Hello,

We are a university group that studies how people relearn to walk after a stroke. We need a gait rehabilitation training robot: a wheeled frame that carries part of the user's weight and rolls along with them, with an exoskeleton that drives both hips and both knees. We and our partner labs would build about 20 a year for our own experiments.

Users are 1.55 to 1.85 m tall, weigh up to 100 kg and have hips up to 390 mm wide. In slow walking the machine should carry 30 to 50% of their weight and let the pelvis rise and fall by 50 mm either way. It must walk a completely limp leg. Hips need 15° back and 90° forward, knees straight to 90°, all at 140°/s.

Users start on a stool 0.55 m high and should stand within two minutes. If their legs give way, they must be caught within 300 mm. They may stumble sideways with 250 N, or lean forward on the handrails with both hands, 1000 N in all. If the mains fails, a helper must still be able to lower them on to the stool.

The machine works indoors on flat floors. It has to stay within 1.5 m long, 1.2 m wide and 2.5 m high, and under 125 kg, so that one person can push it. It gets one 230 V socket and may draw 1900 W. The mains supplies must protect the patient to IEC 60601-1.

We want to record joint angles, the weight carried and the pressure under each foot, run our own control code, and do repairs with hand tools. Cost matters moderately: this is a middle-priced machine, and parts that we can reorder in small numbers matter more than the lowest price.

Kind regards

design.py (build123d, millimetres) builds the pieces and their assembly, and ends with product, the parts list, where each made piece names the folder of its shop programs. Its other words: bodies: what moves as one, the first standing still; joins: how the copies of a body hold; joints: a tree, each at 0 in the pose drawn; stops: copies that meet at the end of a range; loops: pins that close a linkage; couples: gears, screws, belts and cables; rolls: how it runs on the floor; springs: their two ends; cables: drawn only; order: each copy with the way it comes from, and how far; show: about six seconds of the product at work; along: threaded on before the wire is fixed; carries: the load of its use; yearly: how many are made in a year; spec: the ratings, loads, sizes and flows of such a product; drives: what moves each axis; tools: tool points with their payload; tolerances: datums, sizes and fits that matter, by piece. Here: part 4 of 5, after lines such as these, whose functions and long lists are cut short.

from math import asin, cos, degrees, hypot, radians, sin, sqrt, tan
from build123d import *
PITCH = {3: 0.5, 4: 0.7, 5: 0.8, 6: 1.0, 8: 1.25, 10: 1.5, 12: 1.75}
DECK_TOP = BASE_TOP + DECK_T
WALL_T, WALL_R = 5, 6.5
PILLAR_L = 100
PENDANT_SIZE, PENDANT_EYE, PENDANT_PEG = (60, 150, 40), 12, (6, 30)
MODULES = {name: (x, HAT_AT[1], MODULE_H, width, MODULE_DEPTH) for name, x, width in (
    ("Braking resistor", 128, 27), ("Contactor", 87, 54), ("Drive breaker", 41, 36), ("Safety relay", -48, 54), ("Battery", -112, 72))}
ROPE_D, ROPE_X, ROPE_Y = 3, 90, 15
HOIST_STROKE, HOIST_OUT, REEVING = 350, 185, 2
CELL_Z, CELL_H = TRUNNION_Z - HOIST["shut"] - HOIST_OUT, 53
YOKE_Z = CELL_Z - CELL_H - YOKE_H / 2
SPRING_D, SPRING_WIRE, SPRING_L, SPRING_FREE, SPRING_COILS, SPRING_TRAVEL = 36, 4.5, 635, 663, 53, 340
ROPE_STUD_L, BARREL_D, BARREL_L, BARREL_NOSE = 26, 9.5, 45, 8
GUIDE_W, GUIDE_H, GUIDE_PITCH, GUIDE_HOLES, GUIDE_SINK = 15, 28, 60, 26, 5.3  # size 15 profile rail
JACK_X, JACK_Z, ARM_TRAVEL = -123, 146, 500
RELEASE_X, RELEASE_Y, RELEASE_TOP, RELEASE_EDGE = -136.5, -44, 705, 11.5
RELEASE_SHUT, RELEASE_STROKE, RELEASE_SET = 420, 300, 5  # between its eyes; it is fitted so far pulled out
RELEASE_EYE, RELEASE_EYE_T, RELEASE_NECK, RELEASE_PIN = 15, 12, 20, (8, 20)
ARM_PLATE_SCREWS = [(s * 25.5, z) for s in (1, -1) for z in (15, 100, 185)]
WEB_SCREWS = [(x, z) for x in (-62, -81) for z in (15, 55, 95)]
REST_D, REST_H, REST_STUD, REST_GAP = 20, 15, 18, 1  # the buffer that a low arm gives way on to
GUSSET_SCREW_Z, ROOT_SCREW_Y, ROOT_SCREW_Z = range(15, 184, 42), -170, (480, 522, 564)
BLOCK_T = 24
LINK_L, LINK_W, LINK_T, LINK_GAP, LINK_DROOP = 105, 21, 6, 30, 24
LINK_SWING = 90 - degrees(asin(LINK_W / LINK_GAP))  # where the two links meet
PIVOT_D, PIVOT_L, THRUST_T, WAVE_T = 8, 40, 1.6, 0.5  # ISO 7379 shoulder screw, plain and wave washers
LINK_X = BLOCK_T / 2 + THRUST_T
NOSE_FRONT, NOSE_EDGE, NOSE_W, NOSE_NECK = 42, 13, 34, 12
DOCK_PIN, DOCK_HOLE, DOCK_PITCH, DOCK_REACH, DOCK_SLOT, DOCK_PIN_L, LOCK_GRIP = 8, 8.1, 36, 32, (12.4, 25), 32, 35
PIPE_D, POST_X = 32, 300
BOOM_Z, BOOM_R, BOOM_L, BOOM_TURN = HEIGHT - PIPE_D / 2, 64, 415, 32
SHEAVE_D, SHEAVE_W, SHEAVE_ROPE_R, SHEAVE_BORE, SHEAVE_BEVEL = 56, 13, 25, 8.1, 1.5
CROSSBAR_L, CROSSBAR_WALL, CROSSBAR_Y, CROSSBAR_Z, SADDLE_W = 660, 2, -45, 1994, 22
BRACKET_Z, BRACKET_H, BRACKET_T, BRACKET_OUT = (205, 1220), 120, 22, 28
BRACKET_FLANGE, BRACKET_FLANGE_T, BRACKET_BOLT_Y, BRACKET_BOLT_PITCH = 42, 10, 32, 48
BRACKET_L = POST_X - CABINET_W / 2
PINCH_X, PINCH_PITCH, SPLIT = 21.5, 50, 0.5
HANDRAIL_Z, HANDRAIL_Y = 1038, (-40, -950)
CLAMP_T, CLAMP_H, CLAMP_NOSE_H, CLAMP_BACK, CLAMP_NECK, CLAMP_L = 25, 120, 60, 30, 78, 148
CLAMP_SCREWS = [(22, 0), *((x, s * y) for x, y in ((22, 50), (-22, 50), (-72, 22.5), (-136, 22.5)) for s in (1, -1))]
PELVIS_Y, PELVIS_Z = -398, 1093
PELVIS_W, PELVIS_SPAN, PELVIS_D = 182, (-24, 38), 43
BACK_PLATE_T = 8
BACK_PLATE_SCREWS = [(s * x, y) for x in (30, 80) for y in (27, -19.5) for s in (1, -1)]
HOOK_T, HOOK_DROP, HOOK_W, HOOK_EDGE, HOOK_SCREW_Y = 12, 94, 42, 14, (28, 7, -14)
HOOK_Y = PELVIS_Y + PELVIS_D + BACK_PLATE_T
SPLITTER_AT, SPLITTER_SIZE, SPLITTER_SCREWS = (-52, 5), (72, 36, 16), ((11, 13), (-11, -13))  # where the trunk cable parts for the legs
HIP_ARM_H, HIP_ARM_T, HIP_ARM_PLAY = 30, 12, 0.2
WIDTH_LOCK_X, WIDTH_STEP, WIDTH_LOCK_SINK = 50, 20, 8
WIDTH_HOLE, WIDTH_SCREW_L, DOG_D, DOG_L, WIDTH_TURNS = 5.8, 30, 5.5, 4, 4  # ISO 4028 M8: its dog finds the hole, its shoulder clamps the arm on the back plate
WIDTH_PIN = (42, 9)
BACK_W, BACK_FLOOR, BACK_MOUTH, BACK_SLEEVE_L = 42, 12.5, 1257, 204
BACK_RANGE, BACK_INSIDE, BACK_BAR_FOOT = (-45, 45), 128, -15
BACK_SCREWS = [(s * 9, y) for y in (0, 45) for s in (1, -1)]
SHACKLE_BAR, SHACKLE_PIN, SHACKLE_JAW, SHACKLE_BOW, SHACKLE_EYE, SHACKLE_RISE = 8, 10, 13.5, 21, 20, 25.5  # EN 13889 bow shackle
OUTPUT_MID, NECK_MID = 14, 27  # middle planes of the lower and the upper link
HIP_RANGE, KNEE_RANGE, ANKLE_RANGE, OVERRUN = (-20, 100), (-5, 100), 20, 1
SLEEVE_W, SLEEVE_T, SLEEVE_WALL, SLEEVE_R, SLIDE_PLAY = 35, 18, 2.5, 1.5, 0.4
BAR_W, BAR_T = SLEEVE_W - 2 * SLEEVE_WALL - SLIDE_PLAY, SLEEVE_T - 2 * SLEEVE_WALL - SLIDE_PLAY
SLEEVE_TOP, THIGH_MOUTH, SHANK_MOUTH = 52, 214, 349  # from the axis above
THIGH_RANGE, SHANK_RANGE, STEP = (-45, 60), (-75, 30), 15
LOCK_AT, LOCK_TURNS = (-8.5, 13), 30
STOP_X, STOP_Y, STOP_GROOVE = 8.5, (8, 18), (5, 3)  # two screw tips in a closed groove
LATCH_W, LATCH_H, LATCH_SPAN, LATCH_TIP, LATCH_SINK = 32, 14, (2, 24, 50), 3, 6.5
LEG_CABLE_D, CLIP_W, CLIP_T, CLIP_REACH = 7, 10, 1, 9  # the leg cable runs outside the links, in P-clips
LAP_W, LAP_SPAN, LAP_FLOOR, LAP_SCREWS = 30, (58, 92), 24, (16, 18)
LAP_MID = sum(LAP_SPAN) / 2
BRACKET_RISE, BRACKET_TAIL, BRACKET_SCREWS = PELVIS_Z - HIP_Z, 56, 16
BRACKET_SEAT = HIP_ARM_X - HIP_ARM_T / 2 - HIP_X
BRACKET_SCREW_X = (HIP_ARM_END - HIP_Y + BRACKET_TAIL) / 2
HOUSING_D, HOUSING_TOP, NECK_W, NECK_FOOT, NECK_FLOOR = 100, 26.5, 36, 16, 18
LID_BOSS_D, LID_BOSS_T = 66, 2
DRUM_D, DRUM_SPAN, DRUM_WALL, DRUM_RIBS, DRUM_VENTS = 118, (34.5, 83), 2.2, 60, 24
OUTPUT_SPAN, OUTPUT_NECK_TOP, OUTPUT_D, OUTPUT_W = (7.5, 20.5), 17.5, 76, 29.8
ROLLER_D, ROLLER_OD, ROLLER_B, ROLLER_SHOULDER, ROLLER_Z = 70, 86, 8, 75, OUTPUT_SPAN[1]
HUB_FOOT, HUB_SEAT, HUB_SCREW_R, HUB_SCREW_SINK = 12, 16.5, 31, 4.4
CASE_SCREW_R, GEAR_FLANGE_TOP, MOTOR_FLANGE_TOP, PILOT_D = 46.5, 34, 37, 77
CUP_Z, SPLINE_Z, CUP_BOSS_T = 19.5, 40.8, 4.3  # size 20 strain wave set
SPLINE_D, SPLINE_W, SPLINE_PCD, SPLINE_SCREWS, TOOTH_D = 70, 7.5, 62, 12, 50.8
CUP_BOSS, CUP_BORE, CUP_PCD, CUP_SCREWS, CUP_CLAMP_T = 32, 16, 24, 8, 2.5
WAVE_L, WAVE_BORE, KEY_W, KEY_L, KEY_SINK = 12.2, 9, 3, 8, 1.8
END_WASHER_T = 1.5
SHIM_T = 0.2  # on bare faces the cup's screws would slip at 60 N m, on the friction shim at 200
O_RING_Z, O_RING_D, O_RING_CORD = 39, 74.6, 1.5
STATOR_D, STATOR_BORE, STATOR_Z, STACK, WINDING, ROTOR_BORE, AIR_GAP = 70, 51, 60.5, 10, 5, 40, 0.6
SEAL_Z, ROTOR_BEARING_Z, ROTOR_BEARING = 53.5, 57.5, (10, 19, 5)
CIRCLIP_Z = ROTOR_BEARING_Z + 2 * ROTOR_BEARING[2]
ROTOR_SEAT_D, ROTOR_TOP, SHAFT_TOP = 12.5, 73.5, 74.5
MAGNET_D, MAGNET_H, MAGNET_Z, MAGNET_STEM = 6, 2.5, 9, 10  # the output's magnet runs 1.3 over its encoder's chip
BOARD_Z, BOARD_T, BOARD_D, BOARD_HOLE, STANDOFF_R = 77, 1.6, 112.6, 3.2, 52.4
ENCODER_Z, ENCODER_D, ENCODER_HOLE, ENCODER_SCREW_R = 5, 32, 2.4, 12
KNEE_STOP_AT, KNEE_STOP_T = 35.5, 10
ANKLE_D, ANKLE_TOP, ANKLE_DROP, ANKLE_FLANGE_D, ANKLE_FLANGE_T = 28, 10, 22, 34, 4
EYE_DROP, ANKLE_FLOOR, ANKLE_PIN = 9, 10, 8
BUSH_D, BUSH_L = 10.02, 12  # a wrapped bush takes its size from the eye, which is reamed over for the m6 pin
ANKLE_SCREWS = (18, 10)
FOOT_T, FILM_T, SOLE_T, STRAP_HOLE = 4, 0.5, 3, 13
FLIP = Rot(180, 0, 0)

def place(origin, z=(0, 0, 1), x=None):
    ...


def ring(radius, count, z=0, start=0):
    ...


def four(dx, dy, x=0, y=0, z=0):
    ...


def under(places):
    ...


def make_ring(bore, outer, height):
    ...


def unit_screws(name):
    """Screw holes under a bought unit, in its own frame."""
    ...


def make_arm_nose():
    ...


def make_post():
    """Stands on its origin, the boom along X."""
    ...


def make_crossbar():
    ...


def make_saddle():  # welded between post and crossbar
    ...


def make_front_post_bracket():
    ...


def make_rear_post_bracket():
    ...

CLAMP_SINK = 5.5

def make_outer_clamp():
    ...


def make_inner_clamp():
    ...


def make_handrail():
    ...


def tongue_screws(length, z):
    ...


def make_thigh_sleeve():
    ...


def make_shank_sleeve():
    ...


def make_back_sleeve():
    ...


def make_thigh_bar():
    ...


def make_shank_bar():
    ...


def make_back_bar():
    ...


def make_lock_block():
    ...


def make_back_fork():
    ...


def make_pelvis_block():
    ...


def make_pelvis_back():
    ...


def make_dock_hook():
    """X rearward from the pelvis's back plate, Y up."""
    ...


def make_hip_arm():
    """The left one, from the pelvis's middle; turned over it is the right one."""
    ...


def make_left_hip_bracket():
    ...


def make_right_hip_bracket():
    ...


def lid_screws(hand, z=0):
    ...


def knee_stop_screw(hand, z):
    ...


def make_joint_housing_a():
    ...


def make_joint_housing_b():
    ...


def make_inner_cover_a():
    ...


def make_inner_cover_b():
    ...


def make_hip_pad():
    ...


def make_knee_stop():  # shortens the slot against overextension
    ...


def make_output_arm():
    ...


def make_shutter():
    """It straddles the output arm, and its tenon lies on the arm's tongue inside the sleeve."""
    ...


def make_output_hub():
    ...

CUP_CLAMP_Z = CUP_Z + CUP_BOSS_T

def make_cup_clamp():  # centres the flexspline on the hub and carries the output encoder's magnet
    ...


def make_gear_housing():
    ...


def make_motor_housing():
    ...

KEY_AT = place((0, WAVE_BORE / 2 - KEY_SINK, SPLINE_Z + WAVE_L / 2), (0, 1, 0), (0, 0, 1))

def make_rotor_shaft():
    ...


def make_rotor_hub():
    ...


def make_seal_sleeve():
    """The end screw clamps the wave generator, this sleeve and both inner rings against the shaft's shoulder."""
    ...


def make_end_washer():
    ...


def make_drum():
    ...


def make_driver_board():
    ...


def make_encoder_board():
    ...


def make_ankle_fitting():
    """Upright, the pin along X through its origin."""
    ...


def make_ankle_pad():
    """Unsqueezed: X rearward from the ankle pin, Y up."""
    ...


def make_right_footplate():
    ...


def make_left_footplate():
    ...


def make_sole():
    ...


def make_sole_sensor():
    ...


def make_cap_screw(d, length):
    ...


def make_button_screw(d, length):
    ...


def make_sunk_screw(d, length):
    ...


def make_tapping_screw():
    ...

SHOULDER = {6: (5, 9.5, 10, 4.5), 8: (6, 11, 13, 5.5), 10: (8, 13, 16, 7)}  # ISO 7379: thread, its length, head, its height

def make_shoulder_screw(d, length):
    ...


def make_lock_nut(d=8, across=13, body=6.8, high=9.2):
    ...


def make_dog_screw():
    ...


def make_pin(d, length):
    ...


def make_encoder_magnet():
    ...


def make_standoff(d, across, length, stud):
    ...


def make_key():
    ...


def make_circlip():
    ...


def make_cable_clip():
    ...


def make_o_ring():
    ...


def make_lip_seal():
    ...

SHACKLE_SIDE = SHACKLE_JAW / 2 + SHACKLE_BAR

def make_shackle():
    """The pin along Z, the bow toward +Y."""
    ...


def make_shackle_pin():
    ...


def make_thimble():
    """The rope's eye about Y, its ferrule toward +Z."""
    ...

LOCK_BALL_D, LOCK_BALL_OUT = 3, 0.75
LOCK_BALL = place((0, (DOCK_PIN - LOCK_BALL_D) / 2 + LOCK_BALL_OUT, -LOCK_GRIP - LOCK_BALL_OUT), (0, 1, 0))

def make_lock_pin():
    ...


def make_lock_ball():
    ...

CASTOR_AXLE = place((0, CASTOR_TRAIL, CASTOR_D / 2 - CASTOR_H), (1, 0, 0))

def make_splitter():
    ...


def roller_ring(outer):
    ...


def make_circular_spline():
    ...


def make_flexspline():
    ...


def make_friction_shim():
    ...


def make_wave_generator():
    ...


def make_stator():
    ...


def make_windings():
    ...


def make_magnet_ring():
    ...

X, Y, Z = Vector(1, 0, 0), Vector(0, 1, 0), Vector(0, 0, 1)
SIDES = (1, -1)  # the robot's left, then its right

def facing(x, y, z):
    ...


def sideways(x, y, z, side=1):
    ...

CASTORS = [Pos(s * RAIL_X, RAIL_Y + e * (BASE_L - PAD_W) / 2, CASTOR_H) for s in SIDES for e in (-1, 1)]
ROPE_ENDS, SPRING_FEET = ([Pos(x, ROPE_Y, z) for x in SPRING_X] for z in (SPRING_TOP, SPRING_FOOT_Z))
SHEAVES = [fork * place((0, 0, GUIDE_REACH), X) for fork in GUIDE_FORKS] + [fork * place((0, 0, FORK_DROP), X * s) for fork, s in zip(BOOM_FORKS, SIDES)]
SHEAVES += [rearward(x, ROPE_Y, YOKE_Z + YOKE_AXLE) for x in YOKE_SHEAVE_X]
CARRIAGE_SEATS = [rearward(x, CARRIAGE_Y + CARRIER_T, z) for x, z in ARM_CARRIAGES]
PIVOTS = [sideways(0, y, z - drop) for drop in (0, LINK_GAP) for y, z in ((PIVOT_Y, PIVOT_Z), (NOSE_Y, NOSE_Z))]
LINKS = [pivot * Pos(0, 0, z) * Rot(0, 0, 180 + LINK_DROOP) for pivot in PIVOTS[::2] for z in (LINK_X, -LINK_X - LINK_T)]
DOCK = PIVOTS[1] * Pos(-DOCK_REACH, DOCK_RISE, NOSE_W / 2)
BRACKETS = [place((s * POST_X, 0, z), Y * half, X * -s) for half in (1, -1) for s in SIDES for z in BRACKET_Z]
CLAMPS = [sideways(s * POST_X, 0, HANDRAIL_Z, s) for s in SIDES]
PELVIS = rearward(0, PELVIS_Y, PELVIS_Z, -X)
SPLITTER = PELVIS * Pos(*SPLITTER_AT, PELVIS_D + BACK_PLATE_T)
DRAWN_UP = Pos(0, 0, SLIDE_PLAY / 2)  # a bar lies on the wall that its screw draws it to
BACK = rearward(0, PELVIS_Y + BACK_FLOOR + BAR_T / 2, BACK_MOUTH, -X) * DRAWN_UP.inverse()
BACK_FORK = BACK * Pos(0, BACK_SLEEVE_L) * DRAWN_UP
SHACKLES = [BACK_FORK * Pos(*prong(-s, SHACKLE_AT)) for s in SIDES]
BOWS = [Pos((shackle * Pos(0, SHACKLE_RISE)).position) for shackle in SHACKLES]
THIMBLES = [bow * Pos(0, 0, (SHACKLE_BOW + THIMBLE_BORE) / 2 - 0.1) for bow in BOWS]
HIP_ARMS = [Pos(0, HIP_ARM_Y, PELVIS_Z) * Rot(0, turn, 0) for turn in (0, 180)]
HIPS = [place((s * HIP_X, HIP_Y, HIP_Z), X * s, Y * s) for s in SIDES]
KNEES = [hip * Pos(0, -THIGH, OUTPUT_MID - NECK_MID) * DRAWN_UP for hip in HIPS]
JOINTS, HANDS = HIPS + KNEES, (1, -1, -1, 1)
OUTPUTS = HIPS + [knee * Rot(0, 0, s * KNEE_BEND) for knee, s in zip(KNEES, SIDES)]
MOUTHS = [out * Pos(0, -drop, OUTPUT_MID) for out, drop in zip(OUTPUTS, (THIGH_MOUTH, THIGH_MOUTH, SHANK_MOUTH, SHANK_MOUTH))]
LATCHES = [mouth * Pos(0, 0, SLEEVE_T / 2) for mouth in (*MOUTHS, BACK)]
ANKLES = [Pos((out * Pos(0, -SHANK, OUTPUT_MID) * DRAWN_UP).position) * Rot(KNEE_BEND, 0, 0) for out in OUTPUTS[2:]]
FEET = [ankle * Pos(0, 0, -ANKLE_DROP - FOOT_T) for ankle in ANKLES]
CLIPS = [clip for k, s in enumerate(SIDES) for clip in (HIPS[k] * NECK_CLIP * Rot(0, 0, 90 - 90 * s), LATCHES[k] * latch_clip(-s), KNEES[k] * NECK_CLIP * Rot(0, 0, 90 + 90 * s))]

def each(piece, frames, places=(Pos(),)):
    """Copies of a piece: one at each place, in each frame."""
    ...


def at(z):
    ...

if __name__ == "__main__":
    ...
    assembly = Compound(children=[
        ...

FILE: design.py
        PIVOTS[1] * make_arm_nose(),  # Arm nose-1
        DOCK * Pos(0, -DOCK_PITCH, -(NOSE_W + DOCK_PIN_L) / 2) * make_pin(DOCK_PIN, DOCK_PIN_L),  # Dock pin-1
        DOCK * make_lock_pin(),  # Dock lock pin-1
        DOCK * LOCK_BALL * make_lock_ball(),  # Dock lock ball-1
        *each(make_ring(8.4, 16, THRUST_T), PIVOTS, at(BLOCK_T / 2) + at(-LINK_X)),  # Thrust washer
        *each(make_ring(8.4, 16, WAVE_T), PIVOTS, under(at(-LINK_X - LINK_T))),  # Wave washer
        *each(make_shoulder_screw(PIVOT_D, PIVOT_L), PIVOTS, under(at(LINK_X + LINK_T - PIVOT_L))),  # Pivot screw
        *each(make_ring(6.4, 18, THRUST_T), PIVOTS, at(LINK_X + LINK_T)),  # Pivot washer
        *each(make_lock_nut(6, 10, 5.2, 7), PIVOTS, at(LINK_X + LINK_T + THRUST_T)),  # Pivot nut

        *each(make_post(), [Pos(s * POST_X, 0, DECK_TOP) * Rot(0, 0, -90 - s * BOOM_TURN) for s in SIDES]),  # Post
        *each(make_rear_post_bracket(), BRACKETS[:4]),  # Rear post bracket
        *each(make_front_post_bracket(), BRACKETS[4:]),  # Front post bracket
        *each(make_cap_screw(6, 12), BRACKETS, [place((BRACKET_L + WALL_T, k * BRACKET_BOLT_PITCH, BRACKET_BOLT_Y), X) for k in (-1, 0, 1)]),  # Bracket screw
        *each(make_button_screw(5, 35), BRACKETS[4:], [Pos(-PINCH_X, k * PINCH_PITCH, BRACKET_T) for k in (-1, 0, 1)]),  # Pinch screw
        sideways(0, CROSSBAR_Y, CROSSBAR_Z) * Rot(0, 0, -90) * make_crossbar(),  # Crossbar-1
        *each(make_saddle(), [facing(s * POST_X, CROSSBAR_Y / 2, CROSSBAR_Z) for s in SIDES]),  # Saddle
        *each(make_outer_clamp(), CLAMPS),  # Outer clamp
        *each(make_inner_clamp(), CLAMPS, [FLIP]),  # Inner clamp
        *each(make_cap_screw(5, 30), CLAMPS, [Pos(x, y, CLAMP_T - CLAMP_SINK) for x, y in CLAMP_SCREWS]),  # Clamp screw
        *each(make_handrail(), [facing(s * POST_X, HANDRAIL_Y[0], HANDRAIL_Z) for s in SIDES]),  # Handrail

        PELVIS * make_pelvis_block(),  # Pelvis block-1
        PELVIS * Pos(0, 0, PELVIS_D) * make_pelvis_back(),  # Pelvis back-1
        *each(make_cap_screw(4, 16), [PELVIS], [Pos(x, y, PELVIS_D + BACK_PLATE_T) for x, y in BACK_PLATE_SCREWS]),  # Pelvis screw
        sideways(0, HOOK_Y, PELVIS_Z) * make_dock_hook(),  # Dock hook-1
        *each(make_sunk_screw(6, 20), [PELVIS], under(Pos(0, y, PELVIS_D) for y in HOOK_SCREW_Y)),  # Hook screw
        SPLITTER * make_splitter(),  # Cable splitter-1
        *each(make_cap_screw(4, 20), [SPLITTER], [Pos(x, y, SPLITTER_SIZE[2] - 3) for x, y in SPLITTER_SCREWS]),  # Splitter screw
        BACK * DRAWN_UP * make_back_bar(),  # Back bar-1
        *each(make_sunk_screw(5, 20), [PELVIS], [Pos(x, y, BACK_FLOOR + BAR_T) for x, y in BACK_SCREWS]),  # Back bar screw
        BACK * make_back_sleeve(),  # Back sleeve-1
        BACK_FORK * make_back_fork(),  # Back fork-1
        *each(make_button_screw(5, 12), [BACK], tongue_screws(BACK_SLEEVE_L, SLEEVE_T / 2)),  # Fork screw
        *each(make_shackle(), SHACKLES),  # Shackle
        *each(make_shackle_pin(), SHACKLES, at(SHACKLE_SIDE)),  # Shackle pin
        *each(make_thimble(), THIMBLES),  # Rope thimble
        *each(make_hip_arm(), HIP_ARMS),  # Hip arm
        *each(make_pin(4, 16), HIP_ARMS, [place((WIDTH_PIN[0], HIP_ARM_T / 2, WIDTH_PIN[1]), -Y)]),  # Width stop pin
        *each(make_dog_screw(), [PELVIS], under(Pos(-s * WIDTH_LOCK_X, 0, PELVIS_D - HIP_ARM_T + DOG_L - WIDTH_SCREW_L) for s in SIDES)),  # Width lock screw
        HIPS[0] * make_left_hip_bracket(),  # Left hip bracket-1
        HIPS[1] * make_right_hip_bracket(),  # Right hip bracket-1
        *each(make_sunk_screw(5, 20), [hip * Pos(s * BRACKET_SCREW_X, BRACKET_RISE, BRACKET_SEAT + HIP_ARM_T) for hip, s in zip(HIPS, SIDES)], four(BRACKET_SCREWS, BRACKET_SCREWS)),  # Hip arm screw

        *each(make_joint_housing_a(), JOINTS[::3]),  # Joint housing A
        *each(make_joint_housing_b(), JOINTS[1:3]),  # Joint housing B
        *each(make_sunk_screw(5, 16), JOINTS, under(four(*LAP_SCREWS, 0, LAP_MID, NECK_FOOT))),  # Neck screw
        *each(roller_ring(True), JOINTS, at(ROLLER_Z)),  # Output bearing outer
        *each(roller_ring(False), OUTPUTS, at(ROLLER_Z)),  # Output bearing inner
        *each(make_output_hub(), OUTPUTS),  # Output hub
        *each(make_output_arm(), OUTPUTS),  # Output arm
        *each(make_shutter(), OUTPUTS),  # Shutter

        *each(make_cap_screw(4, 12), OUTPUTS, under(ring(HUB_SCREW_R, 6, OUTPUT_SPAN[0] + HUB_SCREW_SINK))),  # Hub screw
        *each(make_gear_housing(), JOINTS),  # Gear housing
        *each(make_o_ring(), JOINTS, at(O_RING_Z)),  # O-ring
        *each(make_friction_shim(), OUTPUTS, at(CUP_Z - SHIM_T)),  # Friction shim
        *each(make_flexspline(), OUTPUTS, at(SPLINE_Z)),  # Flexspline
        *each(make_cup_clamp(), OUTPUTS),  # Cup clamp
        *each(make_encoder_magnet(), OUTPUTS, at(MAGNET_Z)),  # Output magnet
        *each(make_cap_screw(3, 14), OUTPUTS, ring(CUP_PCD / 2, CUP_SCREWS, CUP_CLAMP_Z + CUP_CLAMP_T)),  # Cup screw
        *each(make_circular_spline(), JOINTS, at(SPLINE_Z)),  # Circular spline
        *each(make_cap_screw(3, 14), JOINTS, ring(SPLINE_PCD / 2, SPLINE_SCREWS, SPLINE_Z + SPLINE_W)),  # Spline screw
        *each(make_wave_generator(), JOINTS, at(SPLINE_Z)),  # Wave generator
        *each(make_motor_housing(), JOINTS),  # Motor housing
        *each(make_cap_screw(3, 16), JOINTS, ring(CASE_SCREW_R, 6, MOTOR_FLANGE_TOP)),  # Case screw
        *each(make_lip_seal(), JOINTS, at(SEAL_Z)),  # Lip seal
        *each(make_ring(13.3, *ROTOR_BEARING[1:]), JOINTS, at(ROTOR_BEARING_Z) + at(ROTOR_BEARING_Z + ROTOR_BEARING[2])),  # Rotor bearing outer
        *each(make_ring(ROTOR_BEARING[0], 12.9, ROTOR_BEARING[2]), JOINTS, at(ROTOR_BEARING_Z) + at(ROTOR_BEARING_Z + ROTOR_BEARING[2])),  # Rotor bearing inner
        *each(make_circlip(), JOINTS, at(CIRCLIP_Z)),  # Circlip
        *each(make_stator(), JOINTS, at(STATOR_Z)),  # Stator
        *each(make_windings(), JOINTS, at(STATOR_Z)),  # Windings
        *each(make_magnet_ring(), JOINTS, at(STATOR_Z)),  # Rotor
        *each(make_rotor_hub(), JOINTS),  # Rotor hub
        *each(make_rotor_shaft(), JOINTS),  # Rotor shaft
        *each(make_encoder_magnet(), JOINTS, at(SHAFT_TOP - MAGNET_H)),  # Rotor magnet
        *each(make_seal_sleeve(), JOINTS, at(SPLINE_Z + WAVE_L)),  # Seal sleeve
        *each(make_key(), JOINTS, [KEY_AT]),  # Key
        *each(make_end_washer(), JOINTS, at(SPLINE_Z - END_WASHER_T)),  # End washer
        *each(make_cap_screw(3, 8), JOINTS, under(at(SPLINE_Z - END_WASHER_T))),  # End screw
        *each(make_standoff(3, 5.5, BOARD_Z - MOTOR_FLANGE_TOP, 4), JOINTS, ring(STANDOFF_R, 4, MOTOR_FLANGE_TOP, 45)),  # Standoff
        *each(make_driver_board(), JOINTS, [Pos(0, 0, BOARD_Z + BOARD_T) * Rot(0, 180, 0)]),  # Driver board
        *each(make_drum(), JOINTS),  # Drum
        *each(make_sunk_screw(3, 12), JOINTS, ring(STANDOFF_R, 4, DRUM_SPAN[1], 45)),  # Drum screw
        *each(make_inner_cover_a(), JOINTS[::3]),  # Inner cover A
        *each(make_inner_cover_b(), JOINTS[1:3]),  # Inner cover B
        *each(make_sunk_screw(3, 8), [joint * p for joint, hand in zip(JOINTS, HANDS) for p in lid_screws(hand)]),  # Inner cover screw
        *each(make_encoder_board(), [joint * Rot(0, 0, 60 * (hand - 1)) for joint, hand in zip(JOINTS, HANDS)], at(ENCODER_Z)),  # Encoder board
        *each(make_tapping_screw(), JOINTS, ring(ENCODER_SCREW_R, 3, ENCODER_Z + BOARD_T, 90)),  # Encoder screw
        *each(make_hip_pad(), HIPS, under(at(-LID_BOSS_T))),  # Hip pad
        *each(make_knee_stop(), [knee * Pos(0, 0, NECK_FLOOR - KNEE_STOP_T / 2) * Rot(0, turn, 0) for knee, turn in zip(KNEES, (180, 0))]),  # Knee stop
        *each(make_cap_screw(3, 16), [knee * knee_stop_screw(hand, NECK_FLOOR - KNEE_STOP_T) for knee, hand in zip(KNEES, HANDS[2:])]),  # Knee stop screw

        *each(make_thigh_sleeve(), MOUTHS[:2]),  # Thigh sleeve
        *each(make_shank_sleeve(), MOUTHS[2:]),  # Shank sleeve
        *each(make_button_screw(5, 8), OUTPUTS, under(tongue_screws(-SLEEVE_TOP, OUTPUT_MID - SLEEVE_T / 2))),  # Sleeve screw
        *each(make_thigh_bar(), MOUTHS[:2], [DRAWN_UP]),  # Thigh bar
        *each(make_shank_bar(), MOUTHS[2:], [DRAWN_UP]),  # Shank bar
        *each(make_lock_block(), LATCHES),  # Lock block
        *each(make_cap_screw(4, 12), LATCHES, [Pos(STOP_X, y, LATCH_H - LATCH_SINK) for y in STOP_Y]),  # Stop screw
        *each(make_cap_screw(6, 20), LATCHES, [Pos(*LOCK_AT, LATCH_H - LATCH_SINK)]),  # Lock screw
        *each(make_cable_clip(), CLIPS),  # Cable clip
        *each(make_button_screw(4, 8), CLIPS, at(2 * CLIP_T)),  # Clip screw
        *each(make_ankle_fitting(), ANKLES),  # Ankle fitting
        *each(make_ring(ANKLE_PIN + 0.05, BUSH_D, BUSH_L), ANKLES, [sideways(-BUSH_L / 2, 0, 0)]),  # Ankle bush
        *each(make_pin(ANKLE_PIN, ANKLE_D), ANKLES, [sideways(-ANKLE_D / 2, 0, 0)]),  # Ankle pin
        *each(make_ankle_pad(), ANKLES, [sideways(0, 0, 0)]),  # Ankle pad
        FEET[0] * make_left_footplate(),  # Left footplate-1
        FEET[1] * make_right_footplate(),  # Right footplate-1
        *each(make_sunk_screw(4, 10), FEET, under(four(*ANKLE_SCREWS))),  # Footplate screw
        *each(make_sole_sensor(), [FEET[0] * Rot(0, 180, 0), FEET[1] * Pos(0, 0, -FILM_T)]),  # Sole sensor
        *each(make_sole(), [FEET[0] * Pos(0, 0, -FILM_T) * Rot(0, 180, 0), FEET[1] * Pos(0, 0, -FILM_T - SOLE_T)]),  # Sole
    ])


# ================================================================ Pieces
def made(material, finish, *names, **words):
    return {name: {"folder": name.lower().replace(" ", "_"), "material": material, "finish": finish, **words} for name in names}


def thread(d, start, end, male=False, pitch=None):
    return {"male": male, "d": d, "pitch": pitch or PITCH[d], "from": list(start), "to": list(end)}


def tapped(places, d, depth):
    return [thread(d, p.position, (p * Pos(0, 0, -depth)).position) for p in places]


def stud(d, top, bottom, pitch=None):
    return [thread(d, (0, 0, top), (0, 0, bottom), True, pitch)]


def bought(name, material, finish, grams, threads=None, **words):
    return {"bought": name, "material": material, "finish": finish, "grams": grams, **({"threads": threads} if threads else {}), **words}


AL, AL_HARD, STEEL, TUBE_STEEL = "aluminium 6061-T6", "aluminium 7075-T6", "mild steel S235", "structural steel S355"
FRAME_GREY, WALL_GREY, BLACK = "#b4b4b4 paint", "#8c8c8c paint", "black anodised aluminium"
CASTOR = "low-profile swivel castor with brake, 50 x 44 nylon, plate 60 x 60, 120 kg"
REDUCER = "strain wave reducer, cup component set 20, 100 to 1, 40 N m"
MOTOR = "frameless torque motor 70 x 10, bore 40, 0.75 N m"
ROLLER = "crossed roller bearing 70 x 86 x 8, slim, sealed, 5.8 kN"
HOIST_UNIT = "electric linear actuator 24 V, 6000 N, 5 mm/s, stroke 350, with potentiometer"
JACK_UNIT = "electric linear actuator 24 V, 1500 N, 6 mm/s, stroke 500, with potentiometer"
YOKE_GUIDE = "profile rail and carriage 15, standard, 420 long, 11.4 kN"
ARM_GUIDE = "profile rail and two carriages 15, standard, 700 long, 11.4 kN"
RELEASE_UNIT = "traction gas spring 8/22, undamped, stroke 300, 250 N, with eyes"
STOP_UNIT = "one-piece emergency stop button 22 mm, 40 mm head, 2 NC, 24 V 3 A"
GLAND_UNIT = "cable gland M16 with lock nut"
LOWERING_UNIT = "shrouded push button 22 mm, momentary, 4 changeover, 24 V 6 A"
SHACKLE_UNIT = "bow shackle 8 mm with screw pin, EN 13889, 750 kg"
LOCK_PIN_UNIT = "ball lock pin 8 x 35, button handle, stainless, 28 kN double shear"
STANDARD = {
    "ISO4762 M3x8": ["End screw"], "ISO4762 M3x14": ["Cup screw", "Spline screw"], "ISO4762 M3x16": ["Case screw", "Knee stop screw"],
    "ISO4762 M4x6": ["Wall earth screw"], "ISO4762 M4x8": ["Earth screw"], "ISO4762 M4x12": ["Hub screw", "Stop screw"], "ISO4762 M4x14": ["Carriage screw"], "ISO4762 M4x16": ["Rail screw", "Pelvis screw"],
    "ISO4762 M4x20": ["Amplifier screw", "Splitter screw"], "ISO4762 M4x30": ["Yoke screw"], "ISO4762 M5x10": ["Front screw"], "ISO4762 M5x14": ["Peg screw", "Arm plate screw"],
    "ISO4762 M5x30": ["Clamp screw", "Bridge screw"], "ISO4762 M5x45": ["Jack head screw"], "ISO4762 M5x16": ["Jack foot screw"], "ISO4762 M6x12": ["Bracket screw"],
    "ISO4762 M6x20": ["Lock screw", "Trunnion screw", "Web screw"], "ISO4762 M8x25": ["Foot screw"], "ISO4762 M12x50": ["Hoist bolt"],
    "ISO7380 M4x6": ["Cover screw", "Unit screw"], "ISO7380 M4x8": ["Mounting rail screw", "Clip screw"], "ISO7380 M5x12": ["Castor screw", "Fork screw"], "ISO7380 M5x8": ["Sleeve screw", "Hood screw"],
    "ISO7380 M5x10": ["Panel screw", "Spring foot screw"], "ISO7380 M5x35": ["Pinch screw"], "ISO7380 M6x18": ["Root screw"], "ISO7380 M8x16": ["Tube screw"],
    "ISO10642 M3x8": ["Inlet screw", "Inner cover screw"], "ISO10642 M3x12": ["Drum screw"], "ISO10642 M4x10": ["Footplate screw"], "ISO10642 M6x20": ["Hook screw"], "ISO10642 M8x40": ["Boom screw"],
    "ISO10642 M4x14": ["Sunk carriage screw"], "ISO10642 M4x20": ["Gusset screw"],
    "ISO10642 M5x16": ["Neck screw"], "ISO10642 M5x20": ["Back bar screw", "Hip arm screw"], "ISO10642 M6x25": ["Guide screw"], "TAPPING 2.2x6.5": ["Encoder screw"],
    "ISO7040 M8": ["Cell nut", "Spring nut", "Foot nut"], "ISO7040 M6": ["Pivot nut"], "ISO4032 M5": ["Castor nut"], "ISO4032 M4": ["Earth nut", "Mounting rail nut"], "ISO7089 M4": ["Earth washer"],
    "ISO2338 4x16": ["Width stop pin"], "ISO2338 4x20": ["Guide keeper"], "ISO2338 4x30": ["Yoke keeper"], "ISO2338 8x16": ["Guide dowel"], "NYLON M8": ["Thrust washer"], "DIN137 M8": ["Wave washer"],
    "BEARING 6800": ["Rotor bearing outer", "Rotor bearing inner"], "ORING 74.6x1.5": ["O-ring"],
}
pieces = {
    **made(TUBE_STEEL, FRAME_GREY, "Side rail", "Rail sleeve", "Cross member", "Bearer", "Brace", "Deck"),
    **made(STEEL, FRAME_GREY, "Brace tab", "Castor pad"),
    **made(TUBE_STEEL, "#d2d2d2 paint", "Post", "Crossbar", "Saddle", "Handrail"),
    **made("aluminium 5052-H32", WALL_GREY, "Left wall", "Right wall", "Rear cover"),
    **made(TUBE_STEEL, "zinc steel", "Arm link", "Hip arm"),
    **made("alloy steel 42CrMo4", "zinc steel", "Slot web"),
    **made(TUBE_STEEL, "blackened steel", "Left boom fork", "Right boom fork"),
    **made("stainless steel 304", "stainless steel", "End washer"),
    **made("stainless steel 303", "stainless steel", "Rotor shaft", "Seal sleeve"),
    **made("spring steel", "blackened steel", "Series spring"),
    **made("aluminium 5052-H32", "aluminium", "Electrical panel"),
    **made("aluminium 6063-T6", "aluminium", "Back sleeve", "Spring tube"),
    **made(AL, "aluminium", "Front plate", "Trunnion", "Yoke", "Spring peg", "Spring foot", "Spring seat", "Carriage plate", "Lift plate", "Slot bridge", "Jack foot", "Jack head", "Arm plate",
           "Gusset", "Arm root", "Front post bracket", "Rear post bracket", "Outer clamp", "Inner clamp", "Pelvis block", "Back fork", "Thigh sleeve", "Shank sleeve"),
    **made(AL, BLACK, "Guide fork", "Lock block", "Motor housing"),
    **made(AL_HARD, BLACK, "Gear housing", "Knee stop"),
    **made(AL_HARD, "aluminium", "Left hip bracket", "Right hip bracket", "Joint housing A", "Joint housing B", "Output hub", "Output arm", "Cup clamp", "Rotor hub",
           "Thigh bar", "Shank bar", "Ankle fitting", "Left footplate", "Right footplate", "Pelvis back", "Back bar", "Dock hook", "Arm nose"),
    **made("acetal (POM)", "black plastic", "Sheave"),
    **made("PA12", "black plastic", "Drum"),
    **made("PA12", "#707070 plastic", "Inner cover A", "Inner cover B", "Shutter"),
    **made("rubber", "black rubber", "Hip pad", "Ankle pad", "Sole"),
    **made("FR4", "green", "Driver board", "Encoder board"),
    **{name: {"bought": size} for size, names in STANDARD.items() for name in names},
    "Tube plug": bought("tube end plug for tube 30 x 30 x 1-2.5", "HDPE", "light grey plastic", 5),
    "Castor plate": bought(CASTOR, "steel", "blackened steel", 150),
    "Castor fork": bought(CASTOR, "steel", "blackened steel", 140),
    "Castor wheel": bought(CASTOR, "PA6", "black plastic", 100),
    "Pillar": bought("hexagon standoff M5 x 100, male and female", "aluminium", "aluminium", 23, stud(5, 0, -10) + tapped(at(PILLAR_L), 5, 12.5)),
    "Standoff": bought("hexagon standoff M3 x 40, male and female", "aluminium", "aluminium", 3, stud(3, 0, -4) + tapped(at(BOARD_Z - MOTOR_FLANGE_TOP), 3, 7.5)),
    **{name: bought(unit, material, finish, grams, tapped(under(unit_screws(name)), 4, 4)) for name, unit, material, finish, grams in (
        ("Drive supply", "enclosed medical power supply, IEC 60601-1, 2 x MOPP, 48 V 1500 W, 32 A, 203 x 140 x 41", "aluminium", "aluminium", 2000),
        ("Logic supply", "enclosed medical power supply, IEC 60601-1, 2 x MOPP, 24 V 200 W, 8.8 A, 215 x 115 x 30", "aluminium", "aluminium", 660),
        ("Computer", "fanless industrial computer 24 V 30 W with CAN, WLAN and acquisition card", "aluminium", "dark grey paint", 1200),
        ("Brake chopper", "braking chopper with resistor, for a 48 V bus, 10 A", "aluminium", "aluminium", 280),
        ("Lift driver", "two-channel dc motor controller 24 V 2 x 6 A, with potentiometer inputs and CAN", "aluminium", "black paint", 160),
        ("Slack relay", "limit relay module 24 V, input 0 to 10 V, changeover contact 10 A dc", "PA6", "grey plastic", 60),
        ("Trunk terminals", "covered terminal block, six ways, 4 mm2, 32 A", "PA6", "grey plastic", 60))},
    "Contactor": bought("modular contactor DIN 43880, 2 NO + 2 NC, 48 V 40 A dc, coil 24 V", "PA6", "grey plastic", 380),
    "Drive breaker": bought("two-channel electronic circuit breaker DIN 43880, 48 V, 2 x 10 A, 16 A for 3 s", "PA6", "white plastic", 220),
    "Safety relay": bought("two-channel safety relay DIN 43880 with monitored reset, 24 V 8 A", "PA6", "yellow plastic", 180),
    "Braking resistor": bought("braking resistor 0.47 ohm 50 W, for top-hat rail", "aluminium", "aluminium", 150),
    "Battery": bought("dc backup unit DIN 43880, 24 V 6 A, with LiFePO4 battery 1.5 Ah, charger, protection and thermistor", "PA6", "grey plastic", 520),
    "Mounting rail": bought("top-hat rail EN 60715, 35 x 7.5, 300 long", "steel", "zinc steel", 106),
    "Mains inlet": bought("IEC appliance inlet with switch, fuse and filter, C14 with cord lock, 10 A, screwed", "PA6", "black plastic", 45),
    "Stop button": bought(STOP_UNIT, "PA6", "red plastic", 56, stud(22, -0.5, -13, 1.5)),
    "Stop button nut": bought(STOP_UNIT, "PA6", "grey plastic", 4, [thread(22, (0, 0, 0), (0, 0, 6), pitch=1.5)]),
    "Lowering button": bought(LOWERING_UNIT, "PA6", "yellow plastic", 60, stud(22, -0.5, -13, 1.5)),
    "Lowering button nut": bought(LOWERING_UNIT, "PA6", "grey plastic", 4, [thread(22, (0, 0, 0), (0, 0, 6), pitch=1.5)]),
    "Pendant": bought("hand pendant with emergency stop, reset, up and down, 24 V 3 A", "ABS", "yellow plastic", 240),
    "Cable gland": bought(GLAND_UNIT, "PA6", "black plastic", 7, stud(16, 0, -10, 1.5)),
    "Gland nut": bought(GLAND_UNIT, "PA6", "black plastic", 1, [thread(16, (0, 0, 0), (0, 0, 5), pitch=1.5)]),
    "Earth lock washer": bought("serrated lock washer DIN 6798 A 4.3", "spring steel", "zinc steel", 0.15),
    "Earth lug": bought("crimp ring terminal M4 for 1.5 to 4 mm2", "copper", "tin", 0.8),
    "Cable splitter": bought("junction block with three hybrid plugs, four power pins and CAN, 63 V 16 A a pin", "PA6", "black plastic", 120),
    "Load amplifier": bought("strain gauge amplifier module 24 V, 0 to 10 V", "aluminium", "black paint", 25),
    "Load cell": bought("load cell 10 kN with eye and M12 stud", "stainless steel", "stainless steel", 190, stud(12, -CELL_H, -CELL_H - 20)),
    "Hoist actuator": bought(HOIST_UNIT, "aluminium and zinc", "aluminium", 1690),
    "Hoist rod": bought(HOIST_UNIT, "stainless steel", "chrome", 920),
    "Arm actuator": bought(JACK_UNIT, "aluminium and zinc", "aluminium", 1119),
    "Arm rod": bought(JACK_UNIT, "stainless steel", "chrome", 761),
    "Release spring": bought(RELEASE_UNIT, "steel", "black paint", 420),
    "Release rod": bought(RELEASE_UNIT, "steel", "chrome", 190),
    "Release spacer": bought("spacer sleeve 8.2 x 14 x 8", "steel", "zinc steel", 6),
    "Arm buffer": bought("rubber stop buffer 20 x 15, stud M6 x 18", "rubber NR", "black rubber", 14, stud(6, 0, -REST_STUD)),
    "Yoke rail": bought(YOKE_GUIDE, "bearing steel", "ground steel", 609),
    "Yoke carriage": bought(YOKE_GUIDE, "bearing steel", "ground steel", 180, tapped(four(GUIDE_HOLES, GUIDE_HOLES, z=GUIDE_H), 4, 5)),
    "Arm rail": bought(ARM_GUIDE, "bearing steel", "ground steel", 1015),
    "Arm carriage": bought(ARM_GUIDE, "bearing steel", "ground steel", 180, tapped(four(GUIDE_HOLES, GUIDE_HOLES, z=GUIDE_H), 4, 5)),
    **{name: bought(f"shoulder screw ISO 7379, {d} x {length}, M{SHOULDER[d][0]}", "alloy steel", "blackened steel", grams, stud(SHOULDER[d][0], -length, -length - SHOULDER[d][1]))
       for name, d, length, grams in (("Cell pin", 10, 25, 30), ("Sheave axle", 8, 20, 15), ("Release pin", *RELEASE_PIN, 15), ("Jack pin", 6, 30, 10),
                                      ("Pivot screw", PIVOT_D, PIVOT_L, 23), ("Pendant peg", *PENDANT_PEG, 10))},
    "Rope stud": bought("cone terminal with stud M8 x 26, for 3 mm HMPE rope, 6 kN", "stainless steel", "stainless steel", 27, stud(8, 0, -ROPE_STUD_L)),
    "Rope thimble": bought("rope thimble DIN 6899 with throat ferrule, for a spliced 3 mm rope", "stainless steel", "stainless steel", 12),
    "Buffer": bought("elastomer spring tube 25 x 10.5 x 295, polyurethane 90 Shore A", "TPU", "red plastic", 142),
    **{name: bought("large washer ISO 7093 M8", "steel", "zinc steel", 6.2) for name in ("Tube washer", "Foot washer")},
    "Pivot washer": bought("large washer ISO 7093 M6", "steel", "zinc steel", 2.8),
    "Link bush": bought("wrapped composite bush 8 x 10 x 6", "steel", "steel", 1.2),
    "Dock pin": bought("hardened dowel pin 8 m6 x 32, steel, ISO 8734", "hardened steel", "ground steel", 12.6),
    "Ankle pin": bought("hardened dowel pin 8 m6 x 28, steel, ISO 8734", "hardened steel", "ground steel", 11),
    "Dock lock pin": bought(LOCK_PIN_UNIT, "stainless steel", "stainless steel", 34),
    "Dock lock ball": bought(LOCK_PIN_UNIT, "stainless steel", "stainless steel", 0.11),
    "Width lock screw": bought("socket set screw with dog point ISO 4028 M8 x 30", "alloy steel", "blackened steel", 10, stud(8, 0, DOG_L - WIDTH_SCREW_L)),
    "Cable clip": bought("black nylon loop clamp for a 7 lead, 10 wide, M4", "PA6", "black plastic", 0.5),
    "Shackle": bought(SHACKLE_UNIT, "alloy steel", "zinc steel", 65, tapped(under(at(-SHACKLE_SIDE)), SHACKLE_PIN, SHACKLE_BAR)),
    "Shackle pin": bought(SHACKLE_UNIT, "alloy steel", "zinc steel", 25, stud(SHACKLE_PIN, SHACKLE_BAR + 1 - 2 * SHACKLE_SIDE, -2 * SHACKLE_SIDE)),
    "Output bearing outer": bought(ROLLER, "bearing steel", "bright steel", 58),
    "Output bearing inner": bought(ROLLER, "bearing steel", "bright steel", 60),
    "Circular spline": bought(REDUCER, "cast iron", "grey steel", 130),
    "Flexspline": bought(REDUCER, "alloy steel", "bright steel", 56),
    "Wave generator": bought(REDUCER, "bearing steel", "bright steel", 84),
    "Friction shim": bought("diamond-coated friction shim 16 x 32 x 0.2, eight holes on 24", "steel", "nickel", 0.8),
    "Stator": bought(MOTOR, "laminated silicon steel", "steel", 89.2),
    "Windings": bought(MOTOR, "copper, potted", "copper", 104),
    "Rotor": bought(MOTOR, "steel ring with neodymium magnets", "nickel", 71.6),
    **{name: bought("encoder magnet 6 x 2.5, N35H, diametrically magnetised", "neodymium", "nickel", 0.53) for name in ("Output magnet", "Rotor magnet")},
    "Lip seal": bought("shaft seal 12 x 18 x 3, NBR", "rubber NBR", "black rubber", 1),
    "Circlip": bought("internal spiral retaining ring 19 x 1, without lugs", "spring steel", "blackened steel", 0.8, flexible=True),
    "Key": bought("parallel key DIN 6885 A 3 x 3 x 8", "steel", "steel", 0.5),
    "Sole sensor": bought("force-sensing resistor insole film, heel and toe zones, 3.3 V", "PET", "dark grey plastic", 12),
    "Ankle bush": bought("wrapped composite bush 8 x 10 x 12", "steel", "steel", 2.4),
}


# ================================================================ Bodies, joints and joins
def copies(*lots, group=0):
    """Names of copies. A lot is a piece's name, or (name, count); group picks the first, second, ... such lot."""
    lots = [(lot, 1) if isinstance(lot, str) else lot for lot in lots]
    return [f"{name}-{group * count + k + 1}" for name, count in lots for k in range(count)]


def point(frame, x=0, y=0, z=0):
    return [round(v, 3) for v in (frame * Pos(x, y, z)).position]


def way(frame, x=0, y=0, z=1):
    return [round(v, 6) for v in (frame * Pos(x, y, z)).position - frame.position]


def joint(name, kind, on, moves, frame, axis=None, **words):
    return {"name": name, "type": kind, "on": on, "moves": moves, "at": point(frame), "axis": list(axis or way(frame)), **words}


def end_stops(name, travel, first, second=None):
    return [{"joint": name, "at": end, "between": pair} for end, pair in zip(travel, (first, second or first))]


def on_sheave(k, angle):
    """Where the rope lies on a guide's or a boom's sheave, so far round from its rear; it runs along Z."""
    axle = Vector(way(SHEAVES[k]))
    axle *= 1 if axle.X > 0 else -1
    return place(SHEAVES[k].position, Z - axle * axle.Z, axle) * Rot(angle, 0, 0) * Pos(0, SHEAVE_ROPE_R)


ROPE_LEAN, ROPE_EXIT = 21, 180  # round a boom's sheave from its rear: where the rope runs on, and where it leaves
SIDE_NAMES = ("left", "right")
AXES = ("left hip", "right hip", "left knee", "right knee")
UPPER = ("left hip arm", "right hip arm", "left lower thigh", "right lower thigh")
LOWER = ("left thigh", "right thigh", "left shank", "right shank")
SLIDING = ("left lower thigh", "right lower thigh", "left lower shank", "right lower shank")
HOUSINGS = ("Joint housing A-1", "Joint housing B-1", "Joint housing B-2", "Joint housing A-2")
INNER_COVERS = [name.replace("Joint housing", "Inner cover") for name in HOUSINGS]
SLEEVES = ("Thigh sleeve-1", "Thigh sleeve-2", "Shank sleeve-1", "Shank sleeve-2", "Back sleeve-1")
BARS = ("Thigh bar-1", "Thigh bar-2", "Shank bar-1", "Shank bar-2", "Back bar-1")
POSTS = copies(("Post", 2))
HIP_BRACKETS, FOOTPLATES = ([f"{side.title()} {piece}-1" for side in SIDE_NAMES] for piece in ("hip bracket", "footplate"))
PIVOT_SETS = [copies("Pivot screw", "Wave washer", ("Thrust washer", 2), "Pivot washer", "Pivot nut", group=k) for k in range(4)]
HOIST_RANGE, SWING_RANGE = [-HOIST_OUT, HOIST_STROKE - HOIST_OUT], [0, 25]
RELEASE_RANGE = [0, RELEASE_STROKE - RELEASE_SET]
LIFTED = {"hoist": 120 / REEVING}  # the feet swing clear of the floor
ABOVE_ARM = {"hoist": 150 / REEVING}  # the undocked pelvis hangs above the arm
LINK_RANGE = [round(LINK_DROOP - LINK_SWING + 0.05, 1), round(LINK_DROOP + LINK_SWING - 0.05, 1)]
HANDRAIL_RANGE = [BRACKET_Z[0] + (BRACKET_H + CLAMP_H) / 2 - HANDRAIL_Z, BRACKET_Z[1] - (BRACKET_H + CLAMP_H) / 2 - HANDRAIL_Z]
HANDRAIL_SWING, HANDRAIL_SPREAD = 90, 6  # a loosened clamp swings outward; spread for use, a rail leaves 25 for the fingers beside a lifted drum at the widest hip

bodies = {
    "frame": ["Deck-1"],
    "yoke": copies("Hoist rod", "Load cell", "Cell pin", "Cell nut", "Yoke", ("Yoke keeper", 4), "Yoke carriage", ("Yoke screw", 4)) + copies(("Sheave axle", 2), group=2),
    "lift plate": copies("Lift plate", "Jack head", ("Jack head screw", 2), "Arm rod", "Release rod") + copies("Jack pin", "Release pin", "Release spacer", ("Sunk carriage screw", 4), group=1) + ["Arm carriage-4"],
    "arm carriage": copies(("Arm carriage", 3), "Carriage plate", ("Carriage screw", 8), ("Sunk carriage screw", 4), "Release spring", "Release pin", "Release spacer", "Slot web",
                           ("Web screw", len(WEB_SCREWS)), "Arm plate", ("Arm plate screw", len(ARM_PLATE_SCREWS)), ("Gusset", 2), ("Gusset screw", 2 * len(GUSSET_SCREW_Z)),
                           "Arm root", ("Root screw", 6)) + PIVOT_SETS[0] + PIVOT_SETS[2],
    "upper links": copies(("Arm link", 2), ("Link bush", 4)),
    "lower links": copies(("Arm link", 2), ("Link bush", 4), group=1),
    "arm nose": copies("Arm nose", "Dock pin") + PIVOT_SETS[1] + PIVOT_SETS[3],
    "dock lock": ["Dock lock pin-1"],
    "dock lock ball": ["Dock lock ball-1"],
    "back": copies("Back sleeve", "Back fork", ("Fork screw", 4), ("Shackle", 2), ("Shackle pin", 2)) + copies("Lock block", ("Stop screw", 2), group=4),
    "pelvis": copies("Pelvis block", "Pelvis back", ("Pelvis screw", 8), "Dock hook", ("Hook screw", 3), "Cable splitter", ("Splitter screw", 2), "Back bar", ("Back bar screw", 4)),
}
joints = [
    joint("hoist", "slide", "frame", "yoke", Pos(0, ROPE_Y, YOKE_Z), (0, 0, -1), range=HOIST_RANGE),
    joint("harness lift", "turn-slide", "frame", "left thimble", on_sheave(2, ROPE_EXIT), (0, 0, -1), about=[-1, 0, 0], slack=True,
          range={"slide": [-REEVING * end for end in HOIST_RANGE[::-1]], "turn": SWING_RANGE}),
    joint("left shackle", "hinge", "left thimble", "back", BOWS[0], (1, 0, 0), slack=True),
    joint("right shackle", "hinge", "back", "right thimble", BOWS[1], (-1, 0, 0), slack=True),
    joint("arm lift", "slide", "frame", "lift plate", CARRIAGE_SEATS[3], (0, 0, 1), range=[0, ARM_TRAVEL], after=ABOVE_ARM),
    joint("arm release", "slide", "lift plate", "arm carriage", Pos(RELEASE_X, RELEASE_Y, RELEASE_TOP), (0, 0, -1), range=RELEASE_RANGE, after={**ABOVE_ARM, "arm lift": RELEASE_STROKE},
          holds_by=["Release spring-1", "Release rod-1"]),
    # Docked, the links lie level and float 75 up and down with the pelvis, which they keep upright. The four wave washers hold 1.8 N m, and the empty nose asks 0.55.
    joint("arm reach", "hinge", "arm carriage", "upper links", PIVOTS[0], (-1, 0, 0), range=LINK_RANGE, holds_by=["Wave washer-1", "Arm link-2"]),
    joint("lower links", "hinge", "arm carriage", "lower links", PIVOTS[2], (-1, 0, 0), holds_by=["Wave washer-3", "Arm link-4"]),
    joint("arm nose", "hinge", "upper links", "arm nose", PIVOTS[1], holds_by=["Wave washer-2", "Arm link-2"]),
    joint("dock lock", "slide", "arm nose", "dock lock", DOCK, range=[0, LOCK_GRIP + 10], comes_out=True, after={"dock lock ball": -LOCK_BALL_OUT}, holds_by=["Dock lock ball-1", "Arm nose-1"]),
    joint("dock lock ball", "slide", "dock lock", "dock lock ball", DOCK * LOCK_BALL, range=[-LOCK_BALL_OUT, 0], holds_by=["Dock lock ball-1", "Dock lock pin-1"]),
]
stops = end_stops("arm reach", LINK_RANGE, ["Arm link-1", "Arm link-3"]) + end_stops("arm release", RELEASE_RANGE, ["Carriage plate-1", "Lift plate-1"], ["Release spring-1", "Release rod-1"])
couples = [{"follows": "harness lift.slide", "drive": "hoist", "ratio": -REEVING, "cable": True}]
drives = [
    {"joint": "hoist", "by": ["Hoist actuator-1", "Hoist rod-1"], "rated": 6000, "peak": 6000, "speed": 5, "brake": True},
    {"joint": "arm lift", "by": ["Arm actuator-1", "Arm rod-1"], "rated": 1500, "peak": 1500, "speed": 6, "brake": True},
]
# The base, and the posts with their crossbar, are MAG welded in jigs; stators, rotors and magnets are bonded with retaining compound.
# The lock blocks and the shutters are bonded with epoxy. The seats of each output bearing are faced to its measured rings, for 0.03 of nip.
# All screws of the castors, pulleys, support arm, actuators and legs get thread-locker, which also seals the cup screws' holes; the shackles' pins are wired.
# The lock screws, the hip arms' channel and the spring tubes are greased.
joins = [
    *[["Deck-1", name, "weld"] for name in copies(("Cross member", 2), ("Bearer", 2))],
    *[[bearer, member, "weld"] for bearer in copies(("Bearer", 2)) for member in copies(("Cross member", 2))],
    *[[name, "Yoke-1", "press"] for name in copies(("Yoke keeper", 4))],
    ["Brace tab-1", "Cross member-1", "weld"], ["Brace tab-2", "Side rail-1", "weld"], ["Brace-1", "Brace tab-1", "weld"], ["Brace-1", "Brace tab-2", "weld"],
    ["Dock pin-1", "Arm nose-1", "press"], ["Pendant-1", "Pendant peg-1", "rests"], *[[name, "Mounting rail-1", "snap"] for name in copies(*MODULES)],
    *[[f"Link bush-{k + 1}", f"Arm link-{k // 2 + 1}", "press"] for k in range(2 * len(LINKS))],
]

for n, sheave in enumerate(SHEAVES, 1):
    bodies[f"sheave {n}"] = [f"Sheave-{n}"]
    joints.append(joint(f"sheave {n}", "hinge", "frame" if n <= 4 else "yoke", f"sheave {n}", sheave))

for k, castor in enumerate(CASTORS):
    n, rail = k + 1, f"Side rail-{k // 2 + 1}"
    bodies |= {f"castor {n}": [f"Castor fork-{n}"], f"wheel {n}": [f"Castor wheel-{n}"]}
    joints += [joint(f"swivel {n}", "hinge", "frame", f"castor {n}", castor), joint(f"wheel {n}", "hinge", f"castor {n}", f"wheel {n}", castor * CASTOR_AXLE)]
    joins += [[f"Rail sleeve-{n}", rail, "weld"], [f"Rail sleeve-{n}", f"Cross member-{k % 2 + 1}", "weld"], [f"Castor pad-{n}", rail, "weld"], [f"Tube plug-{n}", rail, "press"]]

for k, (name, on, moves, travel) in enumerate(zip([f"{link} length" for link in (*LOWER, "back")], (*LOWER, "back"), (*SLIDING, "pelvis"), (THIGH_RANGE, THIGH_RANGE, SHANK_RANGE, SHANK_RANGE, BACK_RANGE))):
    lock, screw = f"{on} lock", f"Lock screw-{k + 1}"
    bodies[lock] = [screw]
    joints += [joint(lock, "screw", moves, lock, LATCHES[k] * Pos(*LOCK_AT), pitch=PITCH[6], range=[0, 360 * LOCK_TURNS], comes_out=True),
               joint(name, "slide", on, moves, (*MOUTHS, BACK)[k], way(LATCHES[k], 0, -1, 0), range=list(travel), after={lock: 360 * LOCK_TURNS, **LIFTED}, holds_by=[SLEEVES[k], BARS[k]])]
    joins.append([f"Lock block-{k + 1}", SLEEVES[k], "glue"])
    stops += end_stops(name, travel, [f"Stop screw-{2 * k + 1}", BARS[k]], [f"Stop screw-{2 * k + 2}", BARS[k]])

for k, side in enumerate(SIDE_NAMES):
    n, s, lock = k + 1, SIDES[k], f"{side} width lock"
    bodies |= {
        f"{side} handrail": copies("Outer clamp", "Inner clamp", ("Clamp screw", len(CLAMP_SCREWS)), "Handrail", group=k),
        f"{side} rope end": copies("Rope stud", "Spring seat", "Spring nut", group=k),
        f"{side} thimble": [f"Rope thimble-{n}"],
        lock: [f"Width lock screw-{n}"],
        f"{side} hip arm": [HIP_BRACKETS[k], *copies("Cable clip", "Clip screw", group=3 * k), *copies("Hip arm", "Width stop pin", ("Hip arm screw", 4), "Hip pad", group=k)],
        f"{side} lower thigh": copies("Thigh bar", "Knee stop", "Knee stop screw", group=k) + copies("Cable clip", "Clip screw", group=3 * k + 2),
        f"{side} lower shank": copies("Shank bar", "Ankle bush", group=k),
        f"{side} foot": [FOOTPLATES[k], *copies("Ankle fitting", "Ankle pin", "Ankle pad", ("Footplate screw", 4), "Sole sensor", "Sole", group=k)],
    }
    joints += [
        joint(f"{side} rope spring", "slide", "frame", f"{side} rope end", ROPE_ENDS[k], (0, 0, -1), range=[0, SPRING_TRAVEL]),
        joint(f"{side} handrail", "turn-slide", "frame", f"{side} handrail", CLAMPS[k], (0, 0, 1), range={"slide": HANDRAIL_RANGE, "turn": sorted((0, s * HANDRAIL_SWING))}, holds_by=[f"Outer clamp-{n}", POSTS[k]]),
        joint(lock, "screw", "pelvis", lock, PELVIS * Pos(-s * WIDTH_LOCK_X, 0) * FLIP, pitch=PITCH[8], range=[0, 360 * LOCK_TURNS], comes_out=True),
        joint(f"{side} width", "slide", "pelvis", f"{side} hip arm", HIP_ARMS[k], (s, 0, 0), range=[-WIDTH_STEP, WIDTH_STEP], after={lock: 360 * WIDTH_TURNS}, holds_by=[f"Width lock screw-{n}", f"Hip arm-{n}"]),
        joint(f"{side} ankle", "hinge", f"{side} lower shank", f"{side} foot", ANKLES[k], (-1, 0, 0), range=[-ANKLE_RANGE, ANKLE_RANGE], after=LIFTED, holds_by=[f"Ankle pad-{n}", f"Shank bar-{n}"]),
    ]
    stops += end_stops(f"{side} handrail.slide", HANDRAIL_RANGE, [f"Outer clamp-{n}", f"Front post bracket-{2 * k + 1}"], [f"Outer clamp-{n}", f"Front post bracket-{2 * k + 2}"])
    stops += end_stops(f"{side} rope spring", (0, SPRING_TRAVEL), [f"Rope stud-{n}", f"Spring peg-{n}"], [f"Spring seat-{n}", f"Buffer-{n}"])
    stops += end_stops(f"{side} width", (-WIDTH_STEP, WIDTH_STEP), [f"Width stop pin-{n}", "Pelvis block-1"])
    stops += end_stops(f"{side} ankle", (-ANKLE_RANGE, ANKLE_RANGE), [f"Ankle fitting-{n}", f"Shank bar-{n}"])
    joins += [
        *[[half, POSTS[k], "clamp"] for half in copies(("Front post bracket", 2), group=k)],
        [f"Saddle-{n}", POSTS[k], "weld"], [f"Saddle-{n}", "Crossbar-1", "weld"], [f"Buffer-{n}", f"Spring foot-{n}", "glue"], [f"Guide keeper-{n}", f"Guide fork-{n}", "press"],
        [f"Outer clamp-{n}", f"Handrail-{n}", "clamp"], [f"Guide dowel-{n}", f"Guide fork-{n}", "press"], [f"Width stop pin-{n}", f"Hip arm-{n}", "press"],
        [f"Hip pad-{n}", INNER_COVERS[k], "glue"], [f"Ankle bush-{n}", f"Shank bar-{n}", "press"], [f"Ankle pin-{n}", f"Ankle fitting-{n}", "press"],
        [f"Ankle pad-{n}", f"Ankle fitting-{n}", "glue"], [f"Sole sensor-{n}", FOOTPLATES[k], "glue"], [f"Sole-{n}", f"Sole sensor-{n}", "glue"],
    ]
